**Kick-off: depth-sensing glove for blind wearers**

A training centre for blind people wants a left-hand glove that lets its wearer feel the depth of a room. A sensor on the hand measures distance, and nine vibrators on the hand show it as a 3 x 3 picture: the nearer, the stronger. The centre's small workshop will build and repair the gloves with a sewing machine, soldering iron and hand tools. Plan for 50 a year.

**Use**
- Shows obstacles up to 2 m away, also in the dark. Vibrators at least 15 mm apart, centre to centre.
- Fits a size 9 hand, a wrist of 165 to 180 mm and a sleeved forearm of 235 to 250 mm round.
- The wrist bends 25 degrees back and 60 forward, and turns 15 degrees toward the thumb and 25 away. The hand can close to a fist.
- At most 100 g on the hand, and 700 g in all without the backpack.
- Whatever isn't worn on the arm fits a backpack pocket of 220 x 100 x 90 mm.

**Supply and surroundings**
- 5 V, 3.8 W on average, eight hours on a charge.
- Works in air of up to 30 C. A shower must not reach whatever rides in the backpack.

**Safety and service**
- No fault may feel like a clear path. If depth readings stop, a sound warns within 0.5 s. If power fails, it lasts at least 3 s.
- A snagged wire must not tear a vibrator's connection.
- The glove can be exchanged without tools.

**Cost**
- Parts and labour of no more than 900 euros a set, and no more than 2,000 euros of tooling in all.

Suppliers and processes are open.

# The design

**What the hand can carry**

1. **Split the load.** A pack for eight hours must deliver 3.8 W x 8 h = 30.4 Wh. One of 37 Wh delivers 31 and weighs 185 g, which alone breaks the 100 g limit on the hand. On the forearm, pack and computer would swing with every scan. So only camera and vibrators ride on the glove. Computer, driver board and battery go into the backpack, joined to the glove by a braid about 1 m long.

2. **One depth camera.** Nine ultrasonic rangers would need nine aimed sensors on moving cloth, and a stereo pair needs light. A time-of-flight camera brings its own light, weighs 8 g and draws 0.3 W. It is 68 x 17 x 7.25 mm.

**Nine signals that differ only in strength**

3. **Resonant vibrators.** In an eccentric motor, strength and pitch change together. A linear resonant actuator stays at 235 Hz and changes only in strength. An 8 x 3.2 mm can holds a moving mass of 0.7 g that swings 0.45 mm each way. Its shaking force is 0.0007 kg x (2π x 235)² x 0.00045 m = 0.7 N. The coil gives 0.08 N rated and 0.11 N peak, and resonance supplies the rest. A spiral spring guides the mass, so there is no bearing or gearing. Dampers stop it at 0.5 mm.

4. **The picture's layout on the hand.** Three rows lie on the back of the hand, past the knuckles and on the fingers. The closest pair, middle and ring front, is 17.5 mm apart across the fingers, however these bend. Each can stands on a 1 mm rubber seat, whose tail also holds the sleeve over its solder joints.

**A camera above a vibrator, and a plug above the wrist**

5. **Raise the camera.** The middle rear vibrator lies partly under it and stands 3.9 mm off the cloth. Foam pads (6 mm), a nylon carrier (3.5 mm) and hook-and-loop tabs (2 mm) add up to 11.5 mm before the foam is squeezed. The carrier has a waist round the can.

6. **Spare the socket.** The plug points back over the wrist. The camera's tail is tilted 4 degrees up, so that the plug clears the cuff with the wrist 30 degrees back. The carrier's fork snaps behind the plug's grip and takes the lead's pull: 3 N from its return cord and 1.3 N of friction make 4.3 N, taken as 4.5.

**Wires across joints that move**

7. **Vibrator leads.** Each pair is sewn to the jersey in waves, about every 6 mm, with bar tacks at both ends. A snag therefore pulls on cloth. The 18 leads gather on the little-finger side and bow out past the wrist into a 20-pole latched connector. Its latch lies bare under the wrist strap.

8. **Camera lead.** It must slide as the wrist bends. In the braid's wide mouth it lies in a flat loop whose far bend can roll from 50 to 22 mm along the braid, which frees 2 x 28 = 56 mm. The wrist is estimated to draw 45 and, bent back, to return 21 of the 22 that the loop can take up. So thin a margin must be measured on a worn glove. An elastic cord pulls the lead back.

9. **Straps.** These are 25 x 1 mm elastic with hook-and-loop tape and a 15 mm pull tab, so one hand closes them. The wrist strap's loop tape runs about 60 mm past the hook tape: 25 for tightening, 18 for the smallest wrist, and the rest spare.

**Three watts in a closed bag**

10. **No fan.** At 3.8 W the pack lasts 31 / 3.8 = 8.2 h. A fan of 0.2 W would cut that to 7.8 h. Instead an aluminium bridge takes the processor's heat to a black anodised plate of 162 x 73 x 1.5 mm, which is the case's back. Pad, bridge and plate are estimated at 1 + 2 + 2 K/W, so 15 K at 3 W.

11. **Keep the battery off the warm side.** It lies on two 6 mm ribs outside the lid, opposite the plate. V-shaped slots in the case's sides let air rise, and 4 mm ribs hold the bag off them.

12. **Cables at the top.** The braid passes the backpack's zip at its crest, so rain runs off outside. It enters the case through a mouth of 20 mm radius, over three diameters of the 6 mm harness. A clamp grips the cables and the rubber collar on the braid.

**Silence must not mean safety**

13. **Watchdog and buzzer.** The driver board carries nine drivers behind two multiplexers. It disables them 0.2 s after the last image, and then the buzzer sounds. A broken lead would leave its field silent while images still come, so each driver must also test its vibrator, at every start and by turns in use. If one fails, the computer is to hold back its signal to the watchdog, which sets off the buzzer. These tests aren't in the model yet. A 0.1 F capacitor feeds the buzzer after power loss: at 30 mA its voltage falls by 0.03 x 6 / 0.1 = 1.8 V in 6 s. Computer and drivers take 0.7 + 0.3 = 1.0 A at full strength, against 2.4 A from the pack and a 2 A fuse.

**Making 50 sets without moulds**

- Moulds for case and lid alone would pass the 2,000 euro tooling limit. Case, lid, clamp, card cover and carrier are printed in PA12 powder, with openings that let the powder out. Metal inserts take the case's screws.
- Straps, rubber seats, foam pads and heat plate are laser-cut from flat stock.
- The heat bridge is milled from 6063 flat bar, with foot and sole cut in one set-up.
- The driver board is a four-layer board, made and populated as usual.
- Bought: liner glove, vibrators, camera, computer, battery, connectors, braid, tapes, switch, screws and inserts.

**Assembly and service**

1. Sew the tapes to the straps, and the wrist strap to the cuff.
2. Solder and sleeve the vibrators, glue them to their seats on the glove, and sew down the leads.
3. Fit pads, carrier and hook-and-loop tabs, then the glove's half of the connector.
4. Fit the arm's half of the connector to the harness. Draw harness, camera lead and return cord into the braid. Fit the collar, and sew the arm strap to the braid.
5. Screw the heat plate to the case. Fit switch, computer, gap pad, bridge and card cover.
6. Add standoffs and driver board, plug in and clamp the cables, close the lid, and strap on the battery.
7. To take the glove off its cable, open the wrist strap, press the latch, and lift the camera off its tabs and its plug out of the fork.

**Check against the brief**

- *Range of 2 m, also in the dark:* to be tested.
- *Vibrator spacing:* met, at least 17.5 mm at the closest pair. Whether wearers tell all nine apart is to be tested.
- *Fit:* met, with a size 9 glove. Tightening and the smallest wrist use 25 + 18 of the 60 mm of loop tape past the hook tape, the smallest forearm 25 + 17 of 64, so the hook tape still lies wholly on the loop tape.
- *Wrist movement:* met, 30 degrees back, 70 forward, 20 toward the thumb and 30 away. Further back, the plug's relief lies down on the cuff. Whether the camera lead draws in fully as the wrist bends back is open (point 8).
- *Fist:* the range is met, but the leads then draw some length from the stretching jersey. Their life is to be tested.
- *Mass on the hand:* met by estimate, 70 g: glove 30, vibrators 10, camera and plug 10, and about 20 for carrier, seats, leads, connector and strap.
- *Mass in all:* to be tested. The estimate is 530 g plus 75 g for heat plate and bridge, but the case and its contents, as drawn, weigh some 70 g more than it allows. That comes close to the limit.
- *Pocket:* met, 187 x 87 x 76 mm over feet, supply lead, switch guard and strap.
- *5 V, 3.8 W, eight hours:* to be tested with a new pack. The estimate is 3 + 0.3 + 0.5 = 3.8 W and 8.2 h. That leaves 2 percent to spare, so an aged pack will miss it. This stays open: a larger pack runs into the mass limit, so the computer must draw less, or the centre must say how often it would replace packs. With every vibrator at full strength (1.4 W) it falls to 6.6 h.
- *30 C:* to be tested. The processor is estimated at 63 C, and at 75 with the slots covered; it throttles at 80.
- *Shower:* to be tested. The case has no seal and relies on the bag and the cable's crest.
- *Warning:* met by design for stopped images (0.2 s) and lost power (6 s). Missed for a lead that breaks or a vibrator that dies in use: its field falls silent like a clear path, at best until its driver's next test sets off the buzzer, and those tests must first be added. The wearer must test all nine before setting out. How often the drivers can test without disturbing the picture has to be found by trial before any glove goes to a wearer.
- *Snags:* to be tested.
- *Glove off without tools:* met. Changing the camera lead is slow: the clamp must be opened, the collar spread with pliers, and two thread bindings undone.
- *Cost:* not costed. Printing, laser cutting and the bought glove, camera and computer serve it. Before release, parts and labour must be added up against 900 euros a set, and all tooling against 2,000.
- *Workshop tools:* met for sewing, soldering and screws. The lined shrink tubes also need a hot-air gun, and the centre must be asked whether it has one.

design.py (build123d, millimetres) builds the pieces and their assembly, and ends with product, the parts list, where each made piece names the folder of its shop programs. Its other words: bodies: what moves as one, the first standing still; joins: how the copies of a body hold; joints: a tree, each at 0 in the pose drawn; holds_by: the pair that keeps a setting, or hand, or load; flexible: thin and springy; stops: copies that meet at the end of a range; springs: their two ends; cables: drawn only; order: each copy with the way it comes from, and how far; show: about six seconds of the product at work; stands: false if it is held, hung or bolted down; mounted: what a wall, door or bench holds; prop: only held or worked on; in_place: wound, tied or threaded where it sits; yearly: how many are made in a year; spec: the ratings, loads, sizes and flows of such a product; drives: what moves each axis. Part 1 of 3:

FILE: design.py
"""Depth-sensing glove for the left hand: a time-of-flight camera on its back drives nine vibrators."""

import functools
import math
from bisect import bisect
from itertools import accumulate

from build123d import *


# The hand's frame: origin in the wrist, X toward the fingertips, Y toward the little finger, Z out of the back of the hand.
HAND_YAW, HAND_PITCH = 39, 13
WRIST_HEIGHT = 75.5

# Glove: a bought liner glove of nylon-elastane jersey, drawn as it is worn. It is parted where it bends; these partings are no seams
CLOTH = 1
CUFF_SEAM_X, WRIST_PARTING_X, FINGER_ROOT_X = -28, 0, 108
ALLOWANCE = 4  # cloth that the cuff's seam takes up
HAND_ROWS = [  # x, y0, y1, z0, z1, droop of the little-finger side
    (-42, -27, 37, -24, 24, 0),
    (CUFF_SEAM_X, -27, 37, -24, 24, 0),
    (-12, -32, 36, -24, 23, 0),
    (4, -35, 37, -25, 21, 1),
    (20, -40, 40, -27, 19, 2),
    (40, -42, 44, -25, 19, 4),
    (60, -41, 49, -20, 19, 6),
    (78, -38, 52, -18, 17, 9),
    (93, -34, 54, -20, 11, 12),
    (FINGER_ROOT_X, -30, 53, -26, 3, 16),
]
PARTING_X = 74  # the fingers begin to show
FINGERS = {  # rows along each finger: x, y, z, half width, half height; the first lies at its root
    "Index": [(FINGER_ROOT_X, -19, -12, 10.8, 10), (132, -18, -29, 10.8, 9.5), (148, -17.5, -41, 10.2, 8.5), (163, -19, -53, 9.5, 7.5)],
    "Middle": [(FINGER_ROOT_X, 3, -9, 11.2, 10.5), (134, 3.3, -28, 10.7, 10), (150, 2, -46, 9.7, 9), (162, -2, -64, 9.7, 8)],
    "Ring": [(FINGER_ROOT_X, 24, -14, 10.2, 10), (128, 23, -34, 10, 9.5), (138, 19, -53, 9.5, 8.5), (144, 13, -72, 9, 7.5)],
    "Little": [(FINGER_ROOT_X, 42, -25, 9.8, 8.5), (118, 40.5, -38, 9, 8), (122, 36, -54, 8.5, 7.5), (121, 28, -69, 8, 7)],
}
FINGER_TIP = 7
THUMB_ROWS = [(2, -8, -8, 13, 12), (26, -24, -15, 18, 18), (47, -36, -22, 16.5, 15), (68, -38.5, -32, 11, 11.5), (88, -39, -39, 10.5, 10), (100, -42.5, -44, 8.5, 8), (110, -50, -48, 5, 5.5)]
THUMB_TIP = 10
WEB_ROWS = [(60, -24, 0, 20, 11), (58, -31, -14, 19, 10.5), (55, -37, -27, 20, 9.5)]  # the fold between thumb and index finger
TOPSTITCH = [(17, -37), (30, -40), (45, -40.5), (60, -39.5), (72, -37.5), (84, -34.5), (96, -30.5), (107, -28), (122, -27.5), (136, -27), (150, -26), (158, -25.5)]  # the raised seam along the thumb side
TOPSTITCH_D, TACK_X, TACK_PITCH, TACK_COUNT, TACK_LONG = 0.8, 22, 6.5, 8, 2  # with a row of bar tacks beside it
HEM_X = -26  # a raised seam round the wrist, before the cuff

# The wearer's joints, which the cloth follows
DEVIATION_AT, FLEXION_AT, KNUCKLES_AT = (-29, 4, 0), (-6, 2, 0), (87, 9, -5)
FINGER_JOINT, THUMB_JOINT = 16, 84  # along each digit, from its first row

# Cuff and straps: bands drawn round circles (across, up, radius)
CUFF_WIDE, CUFF_THICK = 31, 1
WRIST_Y, WRIST_FLAT, WRIST_RADIUS = 5, 16, 24  # the wrist is an oval: its middle, its flat and its two half circles
STRAP_WIDE, WEBBING, BITE = 25, 1, 0.3  # a snug band presses this far into what it goes round
# Each elastic strap is sewn on at its start, and is drawn closed just snug, with its hook tape near the start of its loop tape.
# One hand pulls its tab 25 further, which stretches it by a tenth to grip with about 5 N. The rest of the loop tape takes up
# a wrist down to 145 and a forearm down to 195; thicker ones stretch it. The tapes lie on the inner side of the arm and under the case
PILE, PULL_TAB = 0.75, 15  # thickness of hook tape and of loop tape; the free end past the hook tape
TAPES = {"Wrist": (0, 85, 20), "Arm": (41, 100, 25), "Battery": (2, 60, 25)}  # along each strap: where its loop tape starts, its length, the hook tape's length
LAP = WEBBING + 2 * PILE
CUFF_RADIUS = WRIST_RADIUS + CUFF_THICK
WRIST_STRAP_X = -35
OVER_LEAD = (-5, 25, 6)  # the camera's lead lifts the strap's front edge; from there the strap spans to the boot, clear of the lead
WRIST_STRAP_ROUND = [(WRIST_FLAT / 2, 0, CUFF_RADIUS - BITE), (-WRIST_FLAT / 2, 0, CUFF_RADIUS - BITE), OVER_LEAD,
                     (25, 26, 6), (32, 20.5, 5.5), (WRIST_FLAT / 2, 0, CUFF_RADIUS - BITE + LAP)]
ARM_STRAP_AT, ARM_STRAP_LEAN, ARM_FLAT, ARM_RADIUS = (-204, 2, 0), 15, 16, 35
ARM_STRAP_ROUND = [(ARM_FLAT / 2, 0, ARM_RADIUS), (-ARM_FLAT / 2, 0, ARM_RADIUS), (28, 30.8, 6.5), (ARM_FLAT / 2, 0, ARM_RADIUS + LAP)]  # it starts at the braid, and comes round over it

# Depth camera, of the pmd pico flexx kind
CAMERA_LONG, CAMERA_WIDE, CAMERA_HIGH = 68, 17, 7.25
CAMERA_AT, CAMERA_TURN, CAMERA_TILT = (48, -15, 28.5), -6.5, 4  # its tail stands higher, so that the plug clears the cuff with the wrist bent back
CAMERA_WALL, CAMERA_BOARD = 0.8, 0.6
CAMERA_BOARD_Z = 1.7
WINDOW_X, WINDOW, WINDOW_CORNER = 23.5, 10.5, 1.8
LENS_X, LENS_RIM, LENS_GLASS = 7.7, 8, 4
PORT_Y, PORT_Z = 2.7, 3.6
MICRO_B = (6.85, 1.8, 6.5)  # USB Micro-B plug: width, height, length
PINCH = 0.02  # by which a socket's springs grip its plug
GRIP, RELIEF, PLUG_GAP = (17, 9.5, 2 * PORT_Z), 9.5, 1.2  # the grip's underside is level with the camera's
RIBS, RIB_GAP, NECK_D = 3, 1.2, 4  # the relief's ribs, the grooves before them, and its neck
# Camera and plug lie on one printed carrier, hidden under them. Its fork stands in the relief's first groove and snaps over the neck, so that the lead's
# pull (4.5 N at most) and a push from the cuff go through the carrier into the glove, and the socket is spared
CARRIER_X, CARRIER_WIDE, CARRIER_THICK = (-CAMERA_LONG / 2, 28.5), 14, 3.5
BED_WIDE, BED_TAIL = 8.5, (9, 1.5)  # under the plug; the length over which its tail thins, and what is left
FORK_THICK, FORK_HIGH, FORK_MOUTH, FORK_PLAY = 1, 6.5, 3.4, 0.1
WAIST = (0.5, 8, 6)  # x, y, radius: it keeps clear of the vibrator under the camera
PAD_AT = {"Front pad": (20.5, 0), "Rear pad": (-35, PORT_Y)}  # under the carrier
PAD_SIZE = {"Front pad": (16, 14), "Rear pad": (16, 8)}
PAD_THICK, PAD_CORNER = 6, 2
TAPE_X, TAPE_THICK = (20.5, -24), 2  # hook-and-loop tabs between camera and carrier

# Vibrators: linear resonant actuators, 8 x 3.2
MOTOR_D, MOTOR_HIGH = 8, 3.2
CAN, STROKE, SWING = 0.2, 0.5, 0.45  # the mass swings 0.45 each way at full strength, and meets its dampers at 0.5
CORE_D, COIL_D, MAGNET_BORE, MAGNET_D, WEIGHT_D = 1.2, 2.4, 2.7, 4.4, 7.3
DAMPER, DAMPER_D, YOKE, FOIL, STRIP = 0.2, 3.5, 0.2, 0.1, 0.15
MASS_Z = CAN + DAMPER + STROKE
MASS_HIGH = MOTOR_HIGH - 2 * MASS_Z - STRIP
SPRING_RADII, SPRING_GAP = (2.1, 3.3), 0.1  # the arms' middle at each end; the slit that frees them from hub and rim
# The three arms give 1.55 N/mm, which with 0.7 g is the resonance. They bear 440 MPa in full swing, and the strip endures 550
ARM_WIDE, ARM_TURN = 0.5, 230
RESONANCE = 235  # Hz
TAB_WIDE, TAB_END, SLEEVE_END = 2.6, 6.2, 11
SEAT_D, SEAT_THICK, SEAT_SINK = 10.5, 1, 0.3
SEAT_TAIL = (9, 3)  # the sleeve is glued to it, so that a pull on the leads goes into the cloth and not into the tab
WIRE_D, THREAD_D = 0.9, 0.3  # 28 AWG; the thread of the stitches
# Each pair of leads is sewn to the jersey all along its waves, which straighten and come back with the cloth.
# A bar tack anchors it behind its sleeve and another where the pairs gather, so that a snag goes into the cloth and not to the vibrator's tab.
STITCH_PITCH, FREE_SPOTS = 6, 2  # the last two pitches, before the bow, have no stitch
LEADS = {  # each vibrator's place (x, y) on the back of the glove, then the way of its pair of leads
    "index rear": [(48, -31), (35, -29), (30.5, -22), (27, -12), (22, -3), (16.5, 6), (13.5, 15), (13, 25)],
    "index middle": [(100, -23), (86, -27), (78, -30), (69, -30.5), (58, -27.5), (49, -23.5), (38, -19), (30, -11), (24.5, -3), (18.5, 7), (15.5, 16), (15, 26)],
    "index front": [(143.5, -17.5), (131, -19.5), (124, -22), (118, -22), (112, -18.5), (105, -14), (97, -12), (90, -14.5), (85, -21), (78, -27), (69, -28.5), (58, -25.5), (49, -21.5), (39, -17),
                    (32, -9.5), (26.5, -2), (20.5, 8), (17.5, 17), (17, 26)],
    "middle rear": [(49.5, -7), (36, -3.5), (29, 1.5), (23, 9), (20, 18), (19, 27)],
    "middle middle": [(101, 2), (87, -1), (76, -2.5), (63, -2), (48, 0.5), (33, 4.5), (25.5, 11), (22.5, 19), (21, 27)],
    "middle front": [(147.5, 4.5), (135, 6.5), (123, 7.5), (110, 9), (98, 11), (90, 10), (84, 5), (76, 0), (63, 0), (48, 2.5), (34, 6.5), (27, 12.5), (24.5, 20), (23, 28)],
    "ring rear": [(47.5, 17), (34, 15.5), (29, 17.5), (26.5, 23), (25, 29)],
    "ring middle": [(103, 26.5), (90, 27), (80, 27), (62, 26), (48, 24.5), (37, 23.5), (30.5, 25.5), (27, 30)],
    "ring front": [(142, 22), (131, 24), (120, 27), (112, 30.5), (102, 33), (92, 32), (80, 29), (62, 28), (48, 26.5), (38, 25.5), (32, 27.5), (29, 31)],
}

# Harness: rows x, y, z, half width, half height
# The 18 leads gather at the little-finger side and bow out to the boot in one shrink tube.
# From the last bar tacks the bow is 69 to 80 long, and the wrist, bent right forward, spans 54 to 70 of that. A fist takes up to 26 more:
# the waves give 7 to 27, and for the rest the jersey behind the tacks stretches by a fifth, and draws them back afterwards.
BOW_ROWS = [(20, 38.5, 8.5, 0, 0), (18, 42, 5, 0, 0), (14, 43.3, 4.8, 0, 0)]
WRAP_D = 5.5
WRAP_ROWS = [(10, 42, 6.8, 0, 0), (-12, 35.5, 16.3, 0, 0)]
BOOT_ROWS = [(-19, 34, 19, 3.3, 3.3), (-26, 33.5, 22, 8, 5.5), (-34, 33, 23.5, 10, 6), (-45, 33, 23.5, 10, 6), (-59, 33, 23.5, 10, 6), (-68, 33, 24.5, 7.7, 5.2), (-78, 32.5, 24, 3.9, 3.9)]
PIMPLE_AT, PIMPLE_D = (-28, 34, 28), 3  # a small swelling of the glove's boot
BOOT_ACROSS, SHRINK_WALL = (0, 1, -0.8), 0.8
CONNECTOR_X, CONNECTOR_LONG, CONNECTOR_PITCH = -43, 9, 1.27  # 2 x 10 poles; it parts here, under the strap
SOCKET_HEAD, SOCKET_TAIL = 11, 5  # the head, with the latch's notch, stays bare; the arm's boot is shrunk on the tail
NOSE, LEAD_IN = (10 * CONNECTOR_PITCH + 0.5, 3.4, 7), 0.5
LATCH, LATCH_Y, BARB, BARB_AT = (4, 0.8), 2.6, 0.5, 5  # a sprung arm beside the nose; its barb catches in the socket's notch, where a thumb presses it down
USB_D, CAMERA_LEAD_D = 3.5, 3
CAMERA_WAY = [(-46, 1.5, 26.7), (-69, 16, 31)]  # the camera's lead, which slides under the wrist strap and into the braid
# In the braid's flare that lead lies in one flat loop, whose far bend rolls along the wall. The loop spares 56 and takes up 22 more; the wrist draws 45 and gives back 21.
# An elastic cord, 135 long when slack and whipped to lead and harness, draws the lead back with 2 to 3 N, against 1.3 N of friction under the strap
STORE, STORE_RADIUS, STORE_HIGH = (22, 50), 9.5, 1.5  # along the braid: the centres of its two bends; it lies over the harness
ELASTIC_D, ELASTIC_ENDS = 1.5, (39, 235)
HARNESS_LOW = 3.2  # the harness runs under the loop, this far from the braid's middle
HARNESS_D, CORE_WIRE_D = 6, 1.3  # 20 x 28 AWG in one jacket; 22 AWG
BRAID_D, BRAID_WALL = 13, 0.6
STRANDS, STRAND_D, STRAND_LEAD = 6, 0.5, 40  # its weave is a smooth wall with six strands of each hand
BRAID_ROWS = [(-69, 28, 28.5, 15.5, 8.5), (-105, 30, 31, 13, 7.5), (-143, 31, 34, 11, 7), (-181, 32, 32.5, 8.5, 6.5), (-212, 29, 31, 6.5, 6.5), (-248, 19.5, 29.5, 6.5, 6.5)]
BRAID_ACROSS = (0, 1, -0.4)
LOOP = [(225, 163, 123), (246, 188, 149), (267, 223, 187), (281, 258, 231), (287, 288, 277), (280, 323, 336)]  # the free loop behind the upper arm
# It goes over to the backpack, whose zip it passes at its crest, so that rain runs off outside, and straight down into the top of the case
LOOP_TOP = [(258, 354, 405), (226, 378, 470), (188, 391, 508), (142, 400, 522), (96, 404, 504), (65, 404, 460), (53, 404, 412)]
COLLAR_LONG, COLLAR_IN = 25, 7  # a rubber sleeve stretched over the braid's end, and how far it reaches into the case

BARE_WRIST_X = (-42, -80)
FOREARM_ROWS = [(-61, 19, -3, 49, 27), (-73, 19, -3, 51, 27), (-84, 18, -4, 51, 28), (-94, 17, -3, 53, 32), (-106, 18, -3, 51, 31), (-118, 19, -3, 48, 30), (-132, 17, -3, 49, 33),
                (-146, 13, -2, 53, 36), (-158, 10, -2, 52, 34), (-174, 7, -2, 54, 39), (-196, 6, -1, 47, 37), (-220, 1, -1, 43, 36), (-246, -4, -5, 48, 40), (-276, -8, -12, 47, 41), (-312, -12, -24, 42, 38)]
UPPER_ARM_ROWS = [(-272, 8, -18, 36, 32), (-278, -18, -30, 52, 48), (-281, -36, -38, 61, 58), (-285, -58, -49, 60, 57), (-289, -84, -63, 70, 64), (-291, -112, -77, 71, 62),
                  (-295, -160, -100, 71, 62), (-300, -215, -122, 66, 58), (-304, -262, -140, 60, 54)]

# Electronics case, which stands on its feet in a pocket of the wearer's backpack: X up, toward the cable entry, Z toward the lid, origin under the computer's corner
CASE_X, CASE_Y, CASE_DEEP = (-11, 150), (-12, 60), 38
WALL, CASE_CORNER, LID_THICK, LID_LIP, PLAY = 2, 4, 2.4, 1, 0.5
LEDGE, LEDGE_HIGH = 1.5, 2.5  # under the lid
SCREW_CLEAR = 3.8
FOOT, FOOT_INSET = (5, 4), 7  # two ribs under the closed end, which reach past the card cover's screw
CARD_NOTCH, CARD_NOTCH_X, COVER_PLAY, COVER_SCREW_Z = 16, 8, 0.3, 10  # the notch bares 10 of the memory card; a cover shuts it
POST_D, POST_INSET = 8, 4
POSTS = [(x, y) for x in (CASE_X[0] + POST_INSET, CASE_X[1] - POST_INSET) for y in (CASE_Y[0] + POST_INSET, CASE_Y[1] - POST_INSET)]
# Air rises from the lower vents to the upper ones; ribs keep the bag off them. Each slot is a V, which no wire or drip gets through.
VENT_X, VENT_COUNT, VENT_PITCH, VENT = (18, 90), 7, 4.5, (2, 26)
VENT_PAD, VENT_RIB = 1, (2, 4)
PROCESSOR_AT, PROCESSOR = (27, 31), (14, 14, 1.3)
# The processor's heat goes through a soft pad (1 K/W), an aluminium bridge (2 K/W with its pasted foot) and a plate that is the case's back (2 K/W to spread),
# on the side away from the battery. At 3 W on a day of 30 C the processor reaches 63 C, and 75 with the vents smothered; it throttles at 80.
# The pack then reaches 42 and 55 C, and may deliver up to 60.
GAP_PAD, PAD_SQUEEZE = 1.5, 0.5
BRIDGE_X, BRIDGE_Y, BRIDGE_TOP = (7.5, 35.5), (-9, 38), 16
BRIDGE_LEG, BRIDGE_ARCH, ARCH_Z = 7, 14, 12.4  # the arch clears the computer's video socket
BRIDGE_SCREWS = [(x, BRIDGE_Y[0] + BRIDGE_LEG / 2) for x in (BRIDGE_X[0] + 6, BRIDGE_X[1] - 6)]
TAP_DEEP, TAP_DRILL = 7.5, (2.5, 9.5)  # M3
PLATE_THICK, PLATE_INSET, NOTCH_CORNER = 1.5, LID_LIP + PLAY, 1.5  # it lies flush in a rim
PLATE_NOTCH = (CARD_NOTCH_X + 1, CARD_NOTCH + 2)  # round the card cover: the x at which it ends, its width
FLOOR_WINDOW_X, FLOOR_WINDOW = 98, (58, 60)  # the air inside reaches the plate here
ENTRY_Y, ENTRY_Z, SUPPLY_Y = 30, 27, 14
ENTRY_AT = (52, 404, 314)
BELL_RADIUS, BELL_LONG, BELL_D = 20, 12, 26  # the braid leaves by a bell mouth, round which the harness bends at over three diameters
HARNESS_ASIDE, CAMERA_ASIDE = 2.2, -3.4  # from the middle of the braid
# The collar draws the braid's end down onto harness and lead, and the clamp's oval seat squeezes it against them
BRAID_END, BRAID_TAPER = (5.8, 4.1), 40  # half width and half height under the collar; the length over which it narrows
CLAMP_Y, CLAMP_DEEP, CLAMP_GAP, CLAMP_SEAT, SQUEEZE = (3, 49), 16, 0.8, 3.2, 0.4
CLAMP_SCREW_INSET = 5  # from the saddle's sides, which leaves a wall beside each counterbore
CLAMP_SCREWS = [(CASE_X[1] - CLAMP_DEEP / 2 + 1, y) for y in (CLAMP_Y[0] + CLAMP_SCREW_INSET, CLAMP_Y[1] - CLAMP_SCREW_INSET)]
INSERT_LONG, INSERT_HOLE = 4, 7.5
SWITCH_X, SWITCH_Z, SWITCH_BODY, SWITCH_PLAY = 122, 20, (13.5, 8.3), 0.2
GUARD = (20, 15, 6)  # a rim round the switch, 2 higher than its rocker
COMPUTER = (85, 56, 1.4)  # Raspberry Pi 3 outline, with four M2.5 on 58 x 49
BOSS_HIGH, BOSS_D, STANDOFF = 4, 7.5, 12
BOARD_HOLES, BOARD_HOLE_D = [(x, y) for x in (3.5, 61.5) for y in (3.5, 52.5)], 2.75
HEADER_AT, PITCH, PIN = (32.5, 52.5), 2.54, 0.64
USB_Y, USB_Z, USB_FRONT = (29, 47), (3.8, 12.2), 87
USB_A = (12, 4.5, 12)  # USB type A plug: width, height, length
USB_GRIP, USB_RELIEF, USB_POLES = (28, 16, 8), 9, 7  # the moulded grip, and its relief; from the 5 V contact to ground
BOARD = (65, 56, 1.6)  # Raspberry Pi HAT outline
BOARD_CORNER, PIN_HOLE = 3, 1
BOARD_TAB, TAB_CORNER = (8, 42), 1.5  # it carries the alarm
BUZZER_PINS = [(-4.6, 38.5), (3, 38.5)]
COMPUTER_TOP = BOSS_HIGH + COMPUTER[2]
BRIDGE_SOLE = COMPUTER_TOP + PROCESSOR[2] + GAP_PAD - PAD_SQUEEZE
BOARD_Z = COMPUTER_TOP + STANDOFF
BOARD_TOP = BOARD_Z + BOARD[2]
MOTOR_PORT_AT, MOTOR_PORT = (59, 28), (8.9, 33.2, 9.1)  # box header 2 x 10, 2.54
BATTERY_PORT, SWITCH_PORT = (39, 5.5, 2), (50, 5.5, 3)  # x, y, poles: unlike, so that the plugs can't be swapped
POWER_PORT, POWER_PITCH = (4.9, 5.75, 7), 2.5  # JST XH: length past the outer poles, width, height
POWER_PLUG_HIGH = 9.8  # over the board
BATTERY, BATTERY_CORNER, BATTERY_X = (92, 60, 22), 8, 56
BATTERY_LIFT, BATTERY_RIB = 6, 2  # on two upright ribs, between which air rises past the lid
CRADLE_HIGH, CRADLE_WALL, CRADLE_LEGS = BATTERY_LIFT + BATTERY_CORNER + 2, 1.5, (14, 9)  # four corners that reach past the pack's round edges
KEEPER = (2.5, 13)  # a fork behind the pack's plug, which keeps it in
CASE_MID = sum(CASE_Y) / 2
LID_TOP, CASE_BACK = CASE_DEEP + LID_THICK, -WALL - PLATE_THICK
BATTERY_Z = LID_TOP + BATTERY_LIFT
EDGE_Y, EDGE_Z, EDGE_RADIUS = CASE_Y[1] - CASE_MID + WALL - 1.5, CASE_BACK + 1.5, 1.5  # the battery strap goes round the case's back edges
BATTERY_STRAP_ROUND = [(EDGE_Y, EDGE_Z, EDGE_RADIUS), (-EDGE_Y, EDGE_Z, EDGE_RADIUS), *[(side * y, z, r) for side in (-1, 1) for y, z, r in [
    (EDGE_Y, LID_TOP - 0.5, EDGE_RADIUS), (BATTERY[1] / 2 - BATTERY_CORNER, BATTERY_Z + BATTERY[2] - BATTERY_CORNER - BITE, BATTERY_CORNER)][::-side]],
    (EDGE_Y - LAP / 2, EDGE_Z - LAP / 2, EDGE_RADIUS + LAP / 2)]
STRAPS = {"Wrist": (WRIST_STRAP_ROUND, -20, -2), "Arm": (ARM_STRAP_ROUND, 47, 0), "Battery": (BATTERY_STRAP_ROUND, -90, -15)}  # circles, the angle at which it starts, the x at which it ends


UP = (Align.CENTER, Align.CENTER, Align.MIN)
DOWN = (Align.CENTER, Align.CENTER, Align.MAX)
HAND = Pos(0, 0, WRIST_HEIGHT) * Rot(0, 0, 180 + HAND_YAW) * Rot(0, HAND_PITCH, 0) * Rot(-90, 0, 0)
ACROSS_ARM = Plane.YZ.location
CUFF = HAND * Pos(CUFF_SEAM_X, WRIST_Y, 0) * ACROSS_ARM
WRIST_STRAP = HAND * Pos(WRIST_STRAP_X, WRIST_Y, 0) * ACROSS_ARM
ARM_STRAP = Pos(ARM_STRAP_AT) * Rot(0, 0, ARM_STRAP_LEAN) * ACROSS_ARM
CAMERA = HAND * Pos(CAMERA_AT) * Rot(0, 0, CAMERA_TURN) * Rot(0, CAMERA_TILT, 0)
CAMERA_PLUG = CAMERA * Pos(-CAMERA_LONG / 2 - PLUG_GAP, PORT_Y, PORT_Z) * Rot(0, 0, 180)
CONNECTOR = HAND * Plane((CONNECTOR_X, *BOOT_ROWS[3][1:3]), BOOT_ACROSS, (1, 0, 0)).location
CASE = Plane(ENTRY_AT, (0, 0, 1), (0, -1, 0)).location * Pos(-CASE_X[1] - WALL, -ENTRY_Y, -ENTRY_Z)
BATTERY_STRAP = CASE * Pos(BATTERY_X + STRAP_WIDE / 2, CASE_MID, 0) * ACROSS_ARM
BATTERY_PLUG_AT = (BATTERY_X + BATTERY[0] / 2 + 0.5, SUPPLY_Y, BATTERY_Z + BATTERY[2] / 2)
BATTERY_PLUG = CASE * Pos(BATTERY_PLUG_AT)
COVER_SCREW = Pos(CASE_X[0] - WALL, COMPUTER[1] / 2, COVER_SCREW_Z) * Rot(0, -90, 0)
FROM_BACK = Rot(180, 0, 0)
INSERT_PLACES = [*(Pos(*p, CASE_DEEP) for p in POSTS), *(Pos(*p, ENTRY_Z) for p in CLAMP_SCREWS), COVER_SCREW, *(Pos(*p, -WALL) * FROM_BACK for p in POSTS)]  # lid, clamp, card cover, heat plate
SCREW_PLACES = [*(Pos(*p, LID_TOP) for p in POSTS), *(Pos(*p, ENTRY_Z + CLAMP_GAP + CLAMP_SEAT) for p in CLAMP_SCREWS), COVER_SCREW * Pos(0, 0, WALL),
                *(Pos(*p, CASE_BACK) * FROM_BACK for p in (*POSTS, *BRIDGE_SCREWS))]
COMPUTER_PLUG = CASE * Pos(USB_FRONT + 0.5, USB_Y[0], COMPUTER_TOP + USB_Z[1])
SWITCH = CASE * Pos(SWITCH_X, CASE_Y[0] - WALL, SWITCH_Z) * Rot(90, 0, 0)


def point(place, *at):
    return (place * Pos(*at)).position


def way(place, *along):
    return (point(place, *along) - place.position).normalized()


def blend(rows, knots, s):
    """The row at s on a smooth curve through rows, which lie at knots; straight on past both ends."""
    k = min(max(bisect(knots, s) - 1, 0), len(rows) - 2)
    rate = lambda i: [(b - a) / (knots[min(i + 1, len(rows) - 1)] - knots[max(i - 1, 0)]) for a, b in zip(rows[max(i - 1, 0)], rows[min(i + 1, len(rows) - 1)])]
    h = knots[k + 1] - knots[k]
    t = (s - knots[k]) / h
    if not 0 <= t <= 1:
        return [a + (b - a) * t for a, b in zip(rows[k], rows[k + 1])]
    return [(1 + 2 * t) * (1 - t) ** 2 * a + t * (1 - t) ** 2 * h * p + t * t * (3 - 2 * t) * b + t * t * (t - 1) * h * q for a, b, p, q in zip(rows[k], rows[k + 1], rate(k), rate(k + 1))]


def ring(points):
    return Wire([Edge.make_spline(points, periodic=True, parameters=list(range(len(points) + 1)))])


def run_of(rows):
    return [0, *accumulate(math.dist(a[:3], b[:3]) for a, b in zip(rows, rows[1:]))]


def station(rows, s, across=(0, 1, 0)):
    """The plane square to a limb at s along it, with x across its width, and its half width and half height there."""
    knots = run_of(rows)
    row = blend(rows, knots, s)
    ahead = (Vector(blend(rows, knots, s + 2)[:3]) - Vector(blend(rows, knots, s - 2)[:3])).normalized()
    return Plane(row[:3], Vector(across) - ahead * ahead.dot(Vector(across)), ahead), row[3], row[4]


def limb(rows, wall=0, before=0, after=0, heel=0, tip=0, across=(0, 1, 0), step=3, facing=None):
    """A smooth solid of oval section along rows, less a wall. It runs on before and after them, or ends in domes as long as heel and tip.
    Its sections are square to its course, or all face one way."""
    first, last = heel - before, run_of(rows)[-1] + after - tip
    dome = lambda s, long, radius: [(s + long * math.sin(math.radians(a)), math.cos(math.radians(a)), radius) for a in range(0, 85, 4)]
    profile = (dome(first, wall - heel, rows[0][3])[::-1] if heel else [(first, 1, 0)]) + (dome(last, tip - wall, rows[-1][3]) if tip else [(last, 1, 0)])
    knots = run_of([(s, (1 - size) * radius, 0) for s, size, radius in profile])
    count, sections = round(knots[-1] / step), []
    for i in range(count + 1):
        k = min(bisect(knots, knots[-1] * i / count), len(knots) - 1)
        s, size, _ = blend(profile[k - 1 : k + 1], knots[k - 1 : k + 1], knots[-1] * i / count)
        plane, a, b = station(rows, s, across)
        plane = Plane(plane.origin, across, facing) if facing else plane
        turns = [math.radians(90 + 30 * j) for j in range(12)]
        sections.append(ring([plane.from_local_coords(((a - wall) * size * math.cos(t), -(b - wall) * size * math.sin(t))) for t in turns]))
    return Solid.make_loft(sections)


def finger_outline(x):
    """The four fingers side by side at x, near their roots: 64 points from the thumb side over the back and round the palm."""
    back, ovals = (x - FINGER_ROOT_X) / (1 + abs(x - FINGER_ROOT_X) / 40), []
    for rows in FINGERS.values():
        root, a, b = station(rows, 0)
        middle = root.origin + root.z_dir * back / root.z_dir.X
        ovals.append((middle.Y, middle.Z, a, b / root.z_dir.X))
    toward = [math.atan2((q[1] - p[1]) / p[3], (q[0] - p[0]) / p[2]) for p, q in zip(ovals, ovals[1:])]
    starts, ends = [math.pi, *(math.pi + t for t in toward)], [*toward, 0]
    arc = lambda o, a, b: [Vector(x, o[0] + o[2] * math.cos(a + (b - a) * k / 8), o[1] + o[3] * math.sin(a + (b - a) * k / 8)) for k in range(8)]
    points = [p for o, a, b in zip(ovals, starts, ends) for p in arc(o, a, b)]
    points += [p for o, a, b in zip(ovals[::-1], ends[::-1], starts[::-1]) for p in arc(o, a, b - 2 * math.pi)]
    webs = [k + side for k in (8, 16, 24, 40, 48, 56) for side in (-1, 0, 1)]
    for _ in range(3):  # the webs are rounded
        points = [(points[k - 1] + p * 2 + points[k + 1]) / 4 if k in webs else p for k, p in enumerate(points)]
    return points


def hand_outline(x):
    """The hand's outline at x: a full oval, which parts into the four fingers past the knuckles."""
    _, y0, y1, z0, z1, droop = blend(HAND_ROWS, [row[0] for row in HAND_ROWS], x)
    parted, points = math.sin(math.pi / 2 * min(max((x - PARTING_X) / (FINGER_ROOT_X - PARTING_X), 0), 1) ** 1.3) ** 2, []
    for k, lobe in enumerate(finger_outline(x)):
        s = 1 - abs(k - 32) / 16
        t = max(2 * abs(s) - 1, 0)
        u = math.copysign(min(abs(s), 0.5) + (t + t * t - t**3) / 2, s)
        v = math.copysign((1 - abs(u) ** 2.5) ** 0.4, 32 - k)
        oval = Vector(x, y0 + (y1 - y0) * (u + 1) / 2, z0 + (z1 - z0) * (v + 1) / 2 - droop * ((u + 0.2) / 1.2) ** 2)
        points.append(oval + (lobe - oval) * parted)
    return points


def hand_body(wall, past):
    """The hand from the cuff to the fingers' roots, less a wall, and past both."""
    first, last, sections = CUFF_SEAM_X - ALLOWANCE - past, FINGER_ROOT_X + past, []
    for i in range(29):
        x = first + (last - first) * i / 28
        here, ahead, points = hand_outline(x), hand_outline(x + 0.5), []
        for k, p in enumerate(here):
            inward = (here[(k + 1) % 64] - here[k - 1]).normalized().cross(Vector(1, 0, 0))
            points.append(p + inward * wall * math.hypot(1, 2 * (ahead[k] - p).dot(inward)))
        sections.append(ring(points[44:] + points[:44]))
    return Solid.make_loft(sections)


@functools.cache
def glove_body(wall=0):
    """Hand and thumb as one solid: the glove's outside, or with a wall its inside."""
    return hand_body(wall, 2 + 2 * wall).fuse(limb(THUMB_ROWS, wall, tip=THUMB_TIP)).fuse(limb(WEB_ROWS, wall, across=(1, 0, 0)))


@functools.cache
def finger_body(name, wall=0):
    return limb(FINGERS[name], wall, before=16 + 4 * wall, tip=FINGER_TIP)


@functools.cache
def glove_skin():
    return glove_body() - glove_body(CLOTH)


def band_course(name):
    """A strap's way clockwise round its circles, as arcs and flats: x, y of the centre or the start, the direction outward there, radius (0 on a flat), length."""
    circles, first, end = STRAPS[name]
    normals = [math.atan2(q[1] - p[1], q[0] - p[0]) + math.acos((p[2] - q[2]) / math.dist(p[:2], q[:2])) for p, q in zip(circles, circles[1:])]
    normals, course = [math.radians(first), *normals, -math.pi / 2], []
    for (x, y, radius), following, meets, leaves in zip(circles, [*circles[1:], None], normals, normals[1:]):
        flat = math.sqrt(math.dist((x, y), following[:2]) ** 2 - (radius - following[2]) ** 2) if following else x - end
        course += [(x, y, meets, radius, radius * ((meets - leaves + 1e-9) % math.tau)), (x + radius * math.cos(leaves), y + radius * math.sin(leaves), leaves, 0, flat)]
    return [stretch for stretch in course if stretch[-1] > 1e-6]


def band_side(course, start, end, out):
    """One side of a band, out from its course."""
    edges = []
    for (x, y, normal, radius, long), run in zip(course, [0, *accumulate(stretch[-1] for stretch in course)]):
        a, b = max(start - run, 0), min(end - run, long)
        if b > a and radius:
            edges.append(Edge.make_three_point_arc(*((x + (radius + out) * math.cos(normal - t / radius), y + (radius + out) * math.sin(normal - t / radius)) for t in (a, (a + b) / 2, b))))
        elif b > a:
            edges.append(Edge.make_line(*((x + t * math.sin(normal) + out * math.cos(normal), y - t * math.cos(normal) + out * math.sin(normal)) for t in (a, b))))
    return Wire(edges)


def strap_length(name):
    return sum(stretch[-1] for stretch in band_course(name))


@functools.cache
def on_glove(x, y):
    """The point of the glove's back over (x, y), and the normal there."""
    ray = Axis((x, y, 60), (0, 0, -1))
    solids = [glove_body()] if x <= FINGER_ROOT_X else [finger_body(name) for name in FINGERS]
    return max((hit for solid in solids for face in solid.faces() for hit in face.find_intersection_points(ray)), key=lambda hit: hit[0].Z)


def motor_place(name):
    """Where a vibrator stands on its seat: Z out of the cloth, X along its leads."""
    (at, normal), toward = on_glove(*LEADS[name][0]), on_glove(*LEADS[name][1])[0]
    return HAND * Plane(at + normal * (SEAT_THICK - SEAT_SINK), toward - at - normal * normal.dot(toward - at), normal).location


@functools.cache
def boot_skin():
    shrunk = lambda wall: limb(BOOT_ROWS, wall, wall, wall, across=BOOT_ACROSS, step=2.5, facing=(-1, 0, 0))
    return shrunk(0) - shrunk(SHRINK_WALL)


@functools.cache
def braid_rows():
    """The braid from the wrist into the case."""
    down = [point(CASE, CASE_X[1] + x, ENTRY_Y, ENTRY_Z) for x in (2 * COLLAR_LONG, COLLAR_LONG - COLLAR_IN, WALL, -COLLAR_IN)]
    free = [*LOOP, *LOOP_TOP, *down]
    return [*((*point(HAND, *r[:3]), *r[3:]) for r in BRAID_ROWS), *((*p, BRAID_D / 2, BRAID_D / 2) for p in free)]


@functools.cache
def braid_across(step):
    """The direction across the braid, carried along it in steps of 10."""
    return station(braid_rows(), 10 * step, braid_across(step - 1) if step else way(HAND, *BRAID_ACROSS))[0].x_dir


def braid_station(s):
    """The plane square to the braid at s, and its half width and half height. Past the flare it turns evenly, to lie level in the clamp; it narrows before the collar."""
    rows = braid_rows()
    flare, length = run_of(BRAID_ROWS)[-1], run_of(rows)[-1]
    plane, a, b = station(rows, s, braid_across(max(int(s / 10), 0)))
    last, level = braid_across(int(length / 10)), way(CASE, 0, 1, 0)
    twist = math.atan2(last.cross(level).dot(way(CASE, -1, 0, 0)), last.dot(level)) * min(max((s - flare) / (length - flare - COLLAR_LONG), 0), 1)
    full = math.sin(math.pi / 2 * min(max((length - COLLAR_LONG - s) / BRAID_TAPER, 0), 1)) ** 2
    a, b = (end + (half - end) * full for half, end in zip((a, b), BRAID_END))
    return Plane(plane.origin, plane.x_dir * math.cos(twist) + plane.y_dir * math.sin(twist), plane.z_dir), a, b


def braid_ring(s, wall):
    """The braid's outline at s, less a wall."""
    (plane, a, b), turns = braid_station(s), [math.radians(90 + 30 * j) for j in range(12)]
    return ring([plane.from_local_coords(((a - wall) * math.cos(t), -(b - wall) * math.sin(t))) for t in turns])


# Glove


def make_cuff():
    with BuildPart() as cuff:
        with BuildSketch():
            SlotCenterToCenter(WRIST_FLAT, 2 * CUFF_RADIUS)
            SlotCenterToCenter(WRIST_FLAT, 2 * WRIST_RADIUS, mode=Mode.SUBTRACT)
        extrude(amount=-CUFF_WIDE)
    return cuff.part


def past_thumb_joint():
    return station(THUMB_ROWS, THUMB_JOINT)[0].location * Solid.make_cylinder(15, 50)


def panel(start, end):
    with BuildPart() as cloth:
        add(glove_skin())
        add(past_thumb_joint(), mode=Mode.SUBTRACT)
        split(bisect_by=Plane.YZ.offset(start), keep=Keep.TOP)
        split(bisect_by=Plane.YZ.offset(end), keep=Keep.BOTTOM)
    return cloth.part


def finger(name, side=Keep.TOP):
    """A finger from its joint to its tip, or from its root to its joint."""
    with BuildPart() as stall:
        add(finger_body(name))
        add(finger_body(name, CLOTH), mode=Mode.SUBTRACT)
        split(bisect_by=Plane.YZ.offset(FINGER_ROOT_X), keep=Keep.TOP)
        split(bisect_by=station(FINGERS[name], FINGER_JOINT)[0], keep=side)
    return stall.part


def make_wrist_panel():
    return panel(CUFF_SEAM_X - ALLOWANCE, WRIST_PARTING_X)


def make_hand_panel():
    return panel(WRIST_PARTING_X, KNUCKLES_AT[0])


def make_knuckle_panel():
    with BuildPart() as knuckles:
        add(panel(KNUCKLES_AT[0], FINGER_ROOT_X))
        for name in FINGERS:
            add(finger(name, Keep.BOTTOM))
    return knuckles.part


def make_thumb():
    with BuildPart() as thumb:
        add(glove_skin())
        add(past_thumb_joint(), mode=Mode.INTERSECT)
    return thumb.part


def make_index_finger():
    return finger("Index")


def make_middle_finger():
    return finger("Middle")


def make_ring_finger():
    return finger("Ring")


def make_little_finger():
    return finger("Little")


# Straps


def band(name, start, long, under, thick):
    """A strip along a strap's course, from start; it lies under above that course."""
    inner, outer = (band_side(band_course(name), start, start + long, out) for out in (under, under + thick))
    with BuildPart() as strip:
        with BuildSketch():
            with BuildLine():
                add([inner, outer])
                Line(inner @ 0, outer @ 0)
                Line(inner @ 1, outer @ 1)
            make_face()
        extrude(amount=STRAP_WIDE, dir=(0, 0, -1))
    return strip.part


def strap(name):
    return band(name, 0, strap_length(name), 0, WEBBING)


def loop_tape(name):
    return band(name, *TAPES[name][:2], WEBBING, PILE)


def hook_tape(name):
    long = TAPES[name][2]
    return band(name, strap_length(name) - PULL_TAB - long, long, -PILE, PILE)


def make_wrist_strap():
    return strap("Wrist")


def make_arm_strap():
    return strap("Arm")


def make_battery_strap():
    return strap("Battery")


def make_wrist_loop_tape():
    return loop_tape("Wrist")


def make_arm_loop_tape():
    return loop_tape("Arm")


def make_battery_loop_tape():
    return loop_tape("Battery")


def make_wrist_hook_tape():
    return hook_tape("Wrist")


def make_arm_hook_tape():
    return hook_tape("Arm")


def make_battery_hook_tape():
    return hook_tape("Battery")


def make_arm():
    """The wearer's arm; the strap presses the sleeve in."""
    with BuildPart() as groove:
        with BuildSketch():
            Circle(2 * ARM_RADIUS)
            SlotCenterToCenter(ARM_FLAT, 2 * (ARM_RADIUS + BITE), mode=Mode.SUBTRACT)
        extrude(amount=-STRAP_WIDE)
    with BuildPart() as arm:
        add(limb(FOREARM_ROWS, heel=10, tip=30, across=(0, 1, -0.3), step=5, facing=(-1, 0, 0)))
        with BuildSketch(Plane.YZ.offset(BARE_WRIST_X[0])):
            with Locations((WRIST_Y, 0)):
                SlotCenterToCenter(WRIST_FLAT, 2 * (WRIST_RADIUS + BITE))
        extrude(amount=BARE_WRIST_X[1] - BARE_WRIST_X[0])
        add(ARM_STRAP * groove.part, mode=Mode.SUBTRACT)
        add(limb(UPPER_ARM_ROWS, tip=50, across=(1, 0, 0), step=14))
    return arm.part


# Vibrator: a ring magnet and its weight swing on a spring round a fixed coil


def annulus(bore, outside, z, high):
    with BuildPart() as part:
        with BuildSketch(Plane.XY.offset(z)):
            Circle(outside / 2)
            Circle(bore / 2, mode=Mode.SUBTRACT)
        extrude(amount=high)
    return part.part


def make_motor_seat():
    with BuildPart() as seat:
        with BuildSketch():
            Circle(SEAT_D / 2)
            Rectangle(*SEAT_TAIL, align=(Align.MIN, Align.CENTER))
        extrude(amount=-SEAT_THICK)
    return seat.part


def make_motor_bracket():
    with BuildPart() as bracket:
        with BuildSketch():
            Circle(MOTOR_D / 2)
            Rectangle(TAB_END, TAB_WIDE, align=(Align.MIN, Align.CENTER))
        extrude(amount=CAN)
        Cylinder(CORE_D / 2, MOTOR_HIGH - CAN, align=UP)  # the coil's core
    return bracket.part


def make_motor_casing():
    with BuildPart() as casing:
        with Locations((0, 0, CAN)):
            Cylinder(MOTOR_D / 2, MOTOR_HIGH - CAN, align=UP)
            fillet(casing.edges().sort_by(Axis.Z)[-1], 1.5 * CAN)
            Cylinder(MOTOR_D / 2 - CAN, MOTOR_HIGH - 2 * CAN, align=UP, mode=Mode.SUBTRACT)
        with Locations((MOTOR_D / 2, 0, CAN)):
            Box(2, TAB_WIDE, 2 * FOIL, align=UP, mode=Mode.SUBTRACT)  # way out for the circuit
    return casing.part


def make_motor_circuit():
    with BuildPart() as circuit:
        with BuildSketch(Plane.XY.offset(CAN)):
            Circle(COIL_D / 2)
            Rectangle(TAB_END, TAB_WIDE - 0.4, align=(Align.MIN, Align.CENTER))
            Circle(CORE_D / 2, mode=Mode.SUBTRACT)
        extrude(amount=FOIL)
        with Locations((TAB_END - 0.7, 0, CAN)), GridLocations(0, 1.1, 1, 2):
            Box(1.4, 0.9, 0.7, align=UP)  # solder pads
    return circuit.part


def make_motor_coil():
    return annulus(CORE_D, COIL_D, CAN + FOIL, MOTOR_HIGH / 2)


def make_motor_damper():
    with BuildPart() as damper:
        add(annulus(MAGNET_BORE, DAMPER_D, 0, DAMPER))
        Box(MOTOR_D, TAB_WIDE - 0.2, 1, align=(Align.MIN, Align.CENTER, Align.CENTER), mode=Mode.SUBTRACT)  # the circuit passes here
    return damper.part


def make_motor_magnet():
    return annulus(MAGNET_BORE, MAGNET_D, MASS_Z + YOKE, MASS_HIGH - 2 * YOKE)


def make_motor_yoke():
    return annulus(MAGNET_BORE, MAGNET_D, 0, YOKE)


def make_motor_weight():
    return annulus(MAGNET_D, WEIGHT_D, MASS_Z, MASS_HIGH)


def make_motor_spring():
    """Three spiral arms, from a hub on the upper yoke to a rim under the casing's top; each joins them only by a land at its ends."""
    low, high = MASS_Z + MASS_HIGH, MOTOR_HIGH - CAN - STRIP
    (inner, outer), reach = SPRING_RADII, ARM_WIDE / 2 + SPRING_GAP
    arm = Solid.make_loft([Rot(0, 0, ARM_TURN * t) * (Plane.XZ * Pos(inner + (outer - inner) * t, low + STRIP / 2 + (high - low) * t) * Wire.make_rect(ARM_WIDE, STRIP - 0.002)) for t in (k / 12 for k in range(13))])
    with BuildPart() as spring:
        add(annulus(MAGNET_BORE, 2 * (inner - reach), low, STRIP))
        add(annulus(2 * (outer + reach), MOTOR_D - 2 * CAN, high, STRIP))
        for radius, z, turn, side in ((inner, low, 0, -1), (outer, high, ARM_TURN, 1)):
            with PolarLocations(radius + side * SPRING_GAP, 3, turn), Locations((0, side * (ARM_WIDE - SPRING_GAP) / 2, z)):
                Box(ARM_WIDE + 2 * SPRING_GAP + 0.02, ARM_WIDE, STRIP, align=UP)
        with PolarLocations(0, 3):
            add(arm)
    return spring.part


def make_lead_sleeve():
    """Shrunk over the tab and its two solder joints."""
    start = MOTOR_D / 2 + 0.1
    with BuildPart() as sleeve:
        for x, wide in ((start, TAB_WIDE + 1), (TAB_END + 0.5, TAB_WIDE + 1), (SLEEVE_END, 2 * WIRE_D + 1)):
            with BuildSketch(Plane.YZ.offset(x)):
                with Locations((0, 0.6)):
                    RectangleRounded(wide, 1.8, 0.6)
        loft(ruled=True)
        Box(TAB_END, TAB_WIDE, 1.1, align=(Align.MIN, Align.CENTER, Align.MIN), mode=Mode.SUBTRACT)
        Box(SLEEVE_END, 2 * WIRE_D + 0.3, 1.1, align=(Align.MIN, Align.CENTER, Align.MIN), mode=Mode.SUBTRACT)
    return sleeve.part


# Depth camera


def make_camera_housing():
    with BuildPart() as housing:
        Box(CAMERA_LONG, CAMERA_WIDE, CAMERA_HIGH, align=UP)
        fillet(housing.edges().filter_by(Axis.Z), 0.6)
        chamfer(housing.faces().sort_by(Axis.Z)[-1].edges(), 0.25)
        Box(CAMERA_LONG - 2 * CAMERA_WALL, CAMERA_WIDE - 2 * CAMERA_WALL, CAMERA_HIGH - CAMERA_WALL, align=UP, mode=Mode.SUBTRACT)
        with BuildSketch(Plane.XY.offset(CAMERA_HIGH)):
            with Locations((WINDOW_X, 0)):
                RectangleRounded(WINDOW, WINDOW, WINDOW_CORNER)
            with Locations((LENS_X, 0)):
                Circle(LENS_RIM / 2)
        extrude(amount=-CAMERA_WALL, mode=Mode.SUBTRACT)
        with Locations((-CAMERA_LONG / 2, PORT_Y, PORT_Z)):
            Box(2 * CAMERA_WALL, MICRO_B[0] + 0.8, MICRO_B[1] + 0.8, mode=Mode.SUBTRACT)
    return housing.part


def make_camera_back():
    with BuildPart() as back:
        Box(CAMERA_LONG - 2 * CAMERA_WALL, CAMERA_WIDE - 2 * CAMERA_WALL, CAMERA_WALL, align=UP)
        with GridLocations(CAMERA_LONG - 6, CAMERA_WIDE - 6, 2, 2):
            Cylinder(1.2, CAMERA_BOARD_Z, align=UP)  # the board rests on these
    return back.part


def make_camera_board():
    top = CAMERA_BOARD_Z + CAMERA_BOARD
    with BuildPart() as board:
        with Locations((0, 0, CAMERA_BOARD_Z)):
            Box(CAMERA_LONG - 2 * CAMERA_WALL - 0.4, CAMERA_WIDE - 2 * CAMERA_WALL - 0.4, CAMERA_BOARD, align=UP)
        for x, size in ((WINDOW_X, (3.5, 3.5, 1.6)), (WINDOW_X - 7, (3, 4, 0.9)), (LENS_X, (9, 9, 0.8)), (-7, (10, 10, 1.2)), (-18, (5, 6, 0.9))):  # laser, its driver, imager, USB controller, flash
            with Locations((x, 0, top)):
                Box(*size, align=UP)
    return board.part


def make_camera_socket():
    with BuildPart() as socket:
        with Locations((-CAMERA_LONG / 2, PORT_Y, PORT_Z)):
            Box(MICRO_B[2], MICRO_B[0] + 0.8, MICRO_B[1] + 0.8, align=(Align.MIN, Align.CENTER, Align.CENTER))
            Box(MICRO_B[2] - PLUG_GAP, MICRO_B[0] + 0.05, MICRO_B[1] - PINCH, align=(Align.MIN, Align.CENTER, Align.CENTER), mode=Mode.SUBTRACT)
    return socket.part


def make_camera_window():
    with BuildPart() as window:
        with BuildSketch(Plane.XY.offset(CAMERA_HIGH - CAMERA_WALL)):
            with Locations((WINDOW_X, 0)):
                RectangleRounded(WINDOW, WINDOW, WINDOW_CORNER)
        extrude(amount=CAMERA_WALL - 0.3)
    return window.part

def make_lens_barrel():
    foot = CAMERA_BOARD_Z + CAMERA_BOARD + 0.8
    with BuildPart() as barrel:
        with Locations((LENS_X, 0)):
            add(annulus(LENS_GLASS, LENS_RIM - 0.6, foot, CAMERA_HIGH - foot - 0.2))
        chamfer(barrel.edges().group_by(Axis.Z)[-1].sort_by(SortBy.RADIUS)[0], 0.8)
    return barrel.part


def make_lens():
    with BuildPart() as lens:
        with Locations((LENS_X, 0, CAMERA_HIGH - 0.4)):
            Cylinder(LENS_GLASS / 2, 2.6, align=DOWN)
        fillet(lens.edges().sort_by(Axis.Z)[-1], 1.2)
    return lens.part


def pad(name, thick):
    with BuildPart() as layer:
        with BuildSketch():
            RectangleRounded(*PAD_SIZE[name], PAD_CORNER)
        extrude(amount=-thick)
    return layer.part


def make_camera_tape():
    return pad("Front pad", TAPE_THICK)


def make_camera_carrier():
    """A bar under the camera, a bed under the plug, and a fork behind the plug's grip."""
    grip_front, under = CARRIER_X[0] - PLUG_GAP, -TAPE_THICK - CARRIER_THICK
    tail = grip_front - GRIP[0] - FORK_THICK
    with BuildPart() as carrier:
        with BuildSketch(Plane.XY.offset(under)):
            with Locations((sum(CARRIER_X) / 2, 0)):
                RectangleRounded(CARRIER_X[1] - CARRIER_X[0], CARRIER_WIDE, PAD_CORNER)
            with Locations(WAIST[:2]):
                Circle(WAIST[2], mode=Mode.SUBTRACT)
        extrude(amount=CARRIER_THICK)
        with BuildSketch(Plane.XZ.offset(-PORT_Y)):
            root = CARRIER_X[0] + PAD_CORNER
            Polygon((root, under), (root, -TAPE_THICK), (grip_front, 0), (tail, 0), (tail, -BED_TAIL[1]), (tail + BED_TAIL[0], under), align=None)
        extrude(amount=BED_WIDE / 2, both=True)
        chamfer(carrier.faces().sort_by(Axis.X)[0].edges().sort_by(Axis.Z)[0], 0.5)
        with BuildSketch(Plane.YZ.offset(tail)):
            with Locations((PORT_Y, 0)):
                Rectangle(BED_WIDE, FORK_HIGH, align=(Align.CENTER, Align.MIN))
            with Locations((PORT_Y, PORT_Z)):
                Circle((NECK_D + FORK_PLAY) / 2, mode=Mode.SUBTRACT)
                Rectangle(FORK_MOUTH, FORK_HIGH, align=(Align.CENTER, Align.MIN), mode=Mode.SUBTRACT)
            with Locations((PORT_Y, FORK_HIGH)):
                Trapezoid(FORK_MOUTH + 1.2, 1.2, 60, rotation=180, align=(Align.CENTER, Align.MIN), mode=Mode.SUBTRACT)  # lead-in
        extrude(amount=FORK_THICK)
    return carrier.part


def make_front_pad():
    return pad("Front pad", PAD_THICK)


def make_rear_pad():
    return pad("Rear pad", PAD_THICK)


def make_camera_plug():
    """USB Micro-B, with a panel sunk into each face and a ribbed relief; the lead leaves along X."""
    long, wide, high = GRIP
    with BuildPart() as plug:
        with BuildSketch(Plane.YZ):
            RectangleRounded(wide, high, 1.2)
        extrude(amount=long)
        with Locations((long / 2, 0, high / 2), (long / 2, 0, -high / 2)):
            Box(long - 4, wide - 3.5, 0.6, mode=Mode.SUBTRACT)
        for k in range(RIBS):
            with BuildSketch(Plane.YZ.offset(long + RIB_GAP + RELIEF * k / RIBS)):
                RectangleRounded(wide - 0.8 * (k + 1), high - 0.9 * (k + 1), 1.8)
            extrude(amount=RELIEF / RIBS - RIB_GAP)
        with BuildSketch(Plane.YZ.offset(long)):
            Circle(NECK_D / 2)
        extrude(amount=RELIEF)
    return plug.part


def make_camera_plug_shell():
    with BuildPart() as shell:
        Box(MICRO_B[2], *MICRO_B[:2], align=(Align.MAX, Align.CENTER, Align.CENTER))
    return shell.part


# Harness


def make_glove_boot():
    with BuildPart() as boot:
        add(boot_skin())
        split(bisect_by=Plane.YZ.offset(CONNECTOR_X), keep=Keep.TOP)
        with Locations(PIMPLE_AT):
            Sphere(PIMPLE_D / 2)
    return boot.part


def make_arm_boot():
    with BuildPart() as boot:
        add(boot_skin())
        split(bisect_by=Plane.YZ.offset(CONNECTOR_X - SOCKET_HEAD), keep=Keep.BOTTOM)
    return boot.part


def connector_body(long, wall):
    """The boot's oval, less a wall."""
    with BuildPart() as body:
        with BuildSketch():
            Ellipse(BOOT_ROWS[3][3] - wall, BOOT_ROWS[3][4] - wall)
        extrude(amount=long)
    return body.part


def make_glove_plug():
    """The 20-pole plug; its latch is its key too."""
    back = LATCH_Y + LATCH[1]
    with BuildPart() as plug:
        Box(NOSE[0], NOSE[1] + PINCH / 2, NOSE[2], align=DOWN)
        chamfer(plug.faces().sort_by(Axis.Z)[0].edges(), LEAD_IN)
        add(connector_body(CONNECTOR_LONG, SHRINK_WALL))
        with BuildSketch(Plane.YZ):
            Polygon((LATCH_Y, 0), (LATCH_Y, -NOSE[2]), (back - 0.2, -NOSE[2]), (back + BARB, -BARB_AT), (back, -BARB_AT), (back, 0), align=None)
        extrude(amount=LATCH[0] / 2, both=True)
    return plug.part


def make_arm_socket():
    outward = (Align.CENTER, Align.MIN, Align.MAX)
    with BuildPart() as socket:
        add(connector_body(-SOCKET_HEAD, 0))
        add(connector_body(-SOCKET_HEAD - SOCKET_TAIL, SHRINK_WALL))
        Box(NOSE[0] + 0.1, NOSE[1] - PINCH / 2, NOSE[2] + 0.2, align=DOWN, mode=Mode.SUBTRACT)
        Box(LATCH[0] + 0.4, LATCH_Y + LATCH[1] + 0.05, NOSE[2] + 0.2, align=outward, mode=Mode.SUBTRACT)
        chamfer(socket.faces().sort_by(Axis.Z)[-1].inner_wires()[0].edges(), LEAD_IN)
        with Locations((0, LATCH_Y, 0.05 - BARB_AT)):
            Box(2 * BOOT_ROWS[3][3], BOOT_ROWS[3][4], SOCKET_HEAD - BARB_AT - 1, align=outward, mode=Mode.SUBTRACT)  # the notch for the thumb, which the strap spans
    return socket.part


def make_braid():
    """An outer and an inner skin, each lofted in four lengths, and closed at both ends."""
    length, parts, steps = run_of(braid_rows())[-1], 4, 40
    skins = [Shell.make_loft([braid_ring(length * (part + k / steps) / parts, wall) for k in range(steps + 1)]) for wall in (0, BRAID_WALL) for part in range(parts)]
    ends = [Face(braid_ring(s, 0), [braid_ring(s, BRAID_WALL)]) for s in (0, length)]
    with BuildPart() as braid:
        add(Solid(Shell([*(face for skin in skins for face in skin.faces()), *ends])))
    return braid.part


def make_collar():
    with BuildPart() as collar:
        with BuildSketch():
            Ellipse(*(half + SHRINK_WALL for half in BRAID_END))
            Ellipse(*(half - BITE / 6 for half in BRAID_END), mode=Mode.SUBTRACT)
        extrude(amount=COLLAR_LONG)
    return collar.part


# Electronics case and what it holds


def case_outline(inset):
    with BuildSketch(mode=Mode.PRIVATE) as outline:
        with Locations((sum(CASE_X) / 2, CASE_MID)):
            RectangleRounded(CASE_X[1] - CASE_X[0] + 2 * (WALL - inset), CASE_Y[1] - CASE_Y[0] + 2 * (WALL - inset), CASE_CORNER + WALL - inset)
    return outline.sketch


def cable_grooves():
    """The clamp's grooves: one for each of the three cables, and before them one for the braid's collar. The screws close the gap on them."""
    with BuildPart(mode=Mode.PRIVATE) as grooves:
        with BuildSketch(Plane.YZ.offset(CASE_X[1] - CLAMP_DEEP)):
            for y, d in ((SUPPLY_Y, USB_D), (ENTRY_Y + CAMERA_ASIDE, CAMERA_LEAD_D), (ENTRY_Y + HARNESS_ASIDE, HARNESS_D)):
                with Locations((y, ENTRY_Z)):
                    Circle(d / 2)
        extrude(amount=CLAMP_DEEP + WALL)
        seat = [half + SHRINK_WALL - SQUEEZE / 2 for half in BRAID_END]
        with BuildSketch(Plane.YZ.offset(CASE_X[1])), Locations((ENTRY_Y, ENTRY_Z)):  # the collar's seat
            Ellipse(*seat)
        extrude(amount=-COLLAR_IN - PLAY)
        for x in (BELL_LONG * k / 4 for k in range(5)):  # its bell mouth
            with BuildSketch(Plane.YZ.offset(CASE_X[1] + x)), Locations((ENTRY_Y, ENTRY_Z)):
                Ellipse(*(half + BELL_RADIUS - math.sqrt(BELL_RADIUS**2 - x**2) for half in seat))
        loft()
        with Locations(Plane.YZ.offset(CASE_X[1] + WALL)), Locations((SUPPLY_Y, ENTRY_Z)):
            Cone(USB_D / 2, USB_D / 2 + 0.8, WALL, align=DOWN)  # bell mouth
    return grooves.part


def bell_half(z, side):
    """The stock of the bell mouth, on one side of a height."""
    with BuildPart(mode=Mode.PRIVATE) as half:
        with BuildSketch(Plane.YZ.offset(CASE_X[1] + WALL)):
            with Locations((ENTRY_Y, ENTRY_Z)):
                Circle(BELL_D / 2)
        extrude(amount=BELL_LONG - WALL)
        chamfer(half.edges().sort_by(Axis.X)[-1], 0.6)
        split(bisect_by=Plane.XY.offset(z), keep=side)
    return half.part
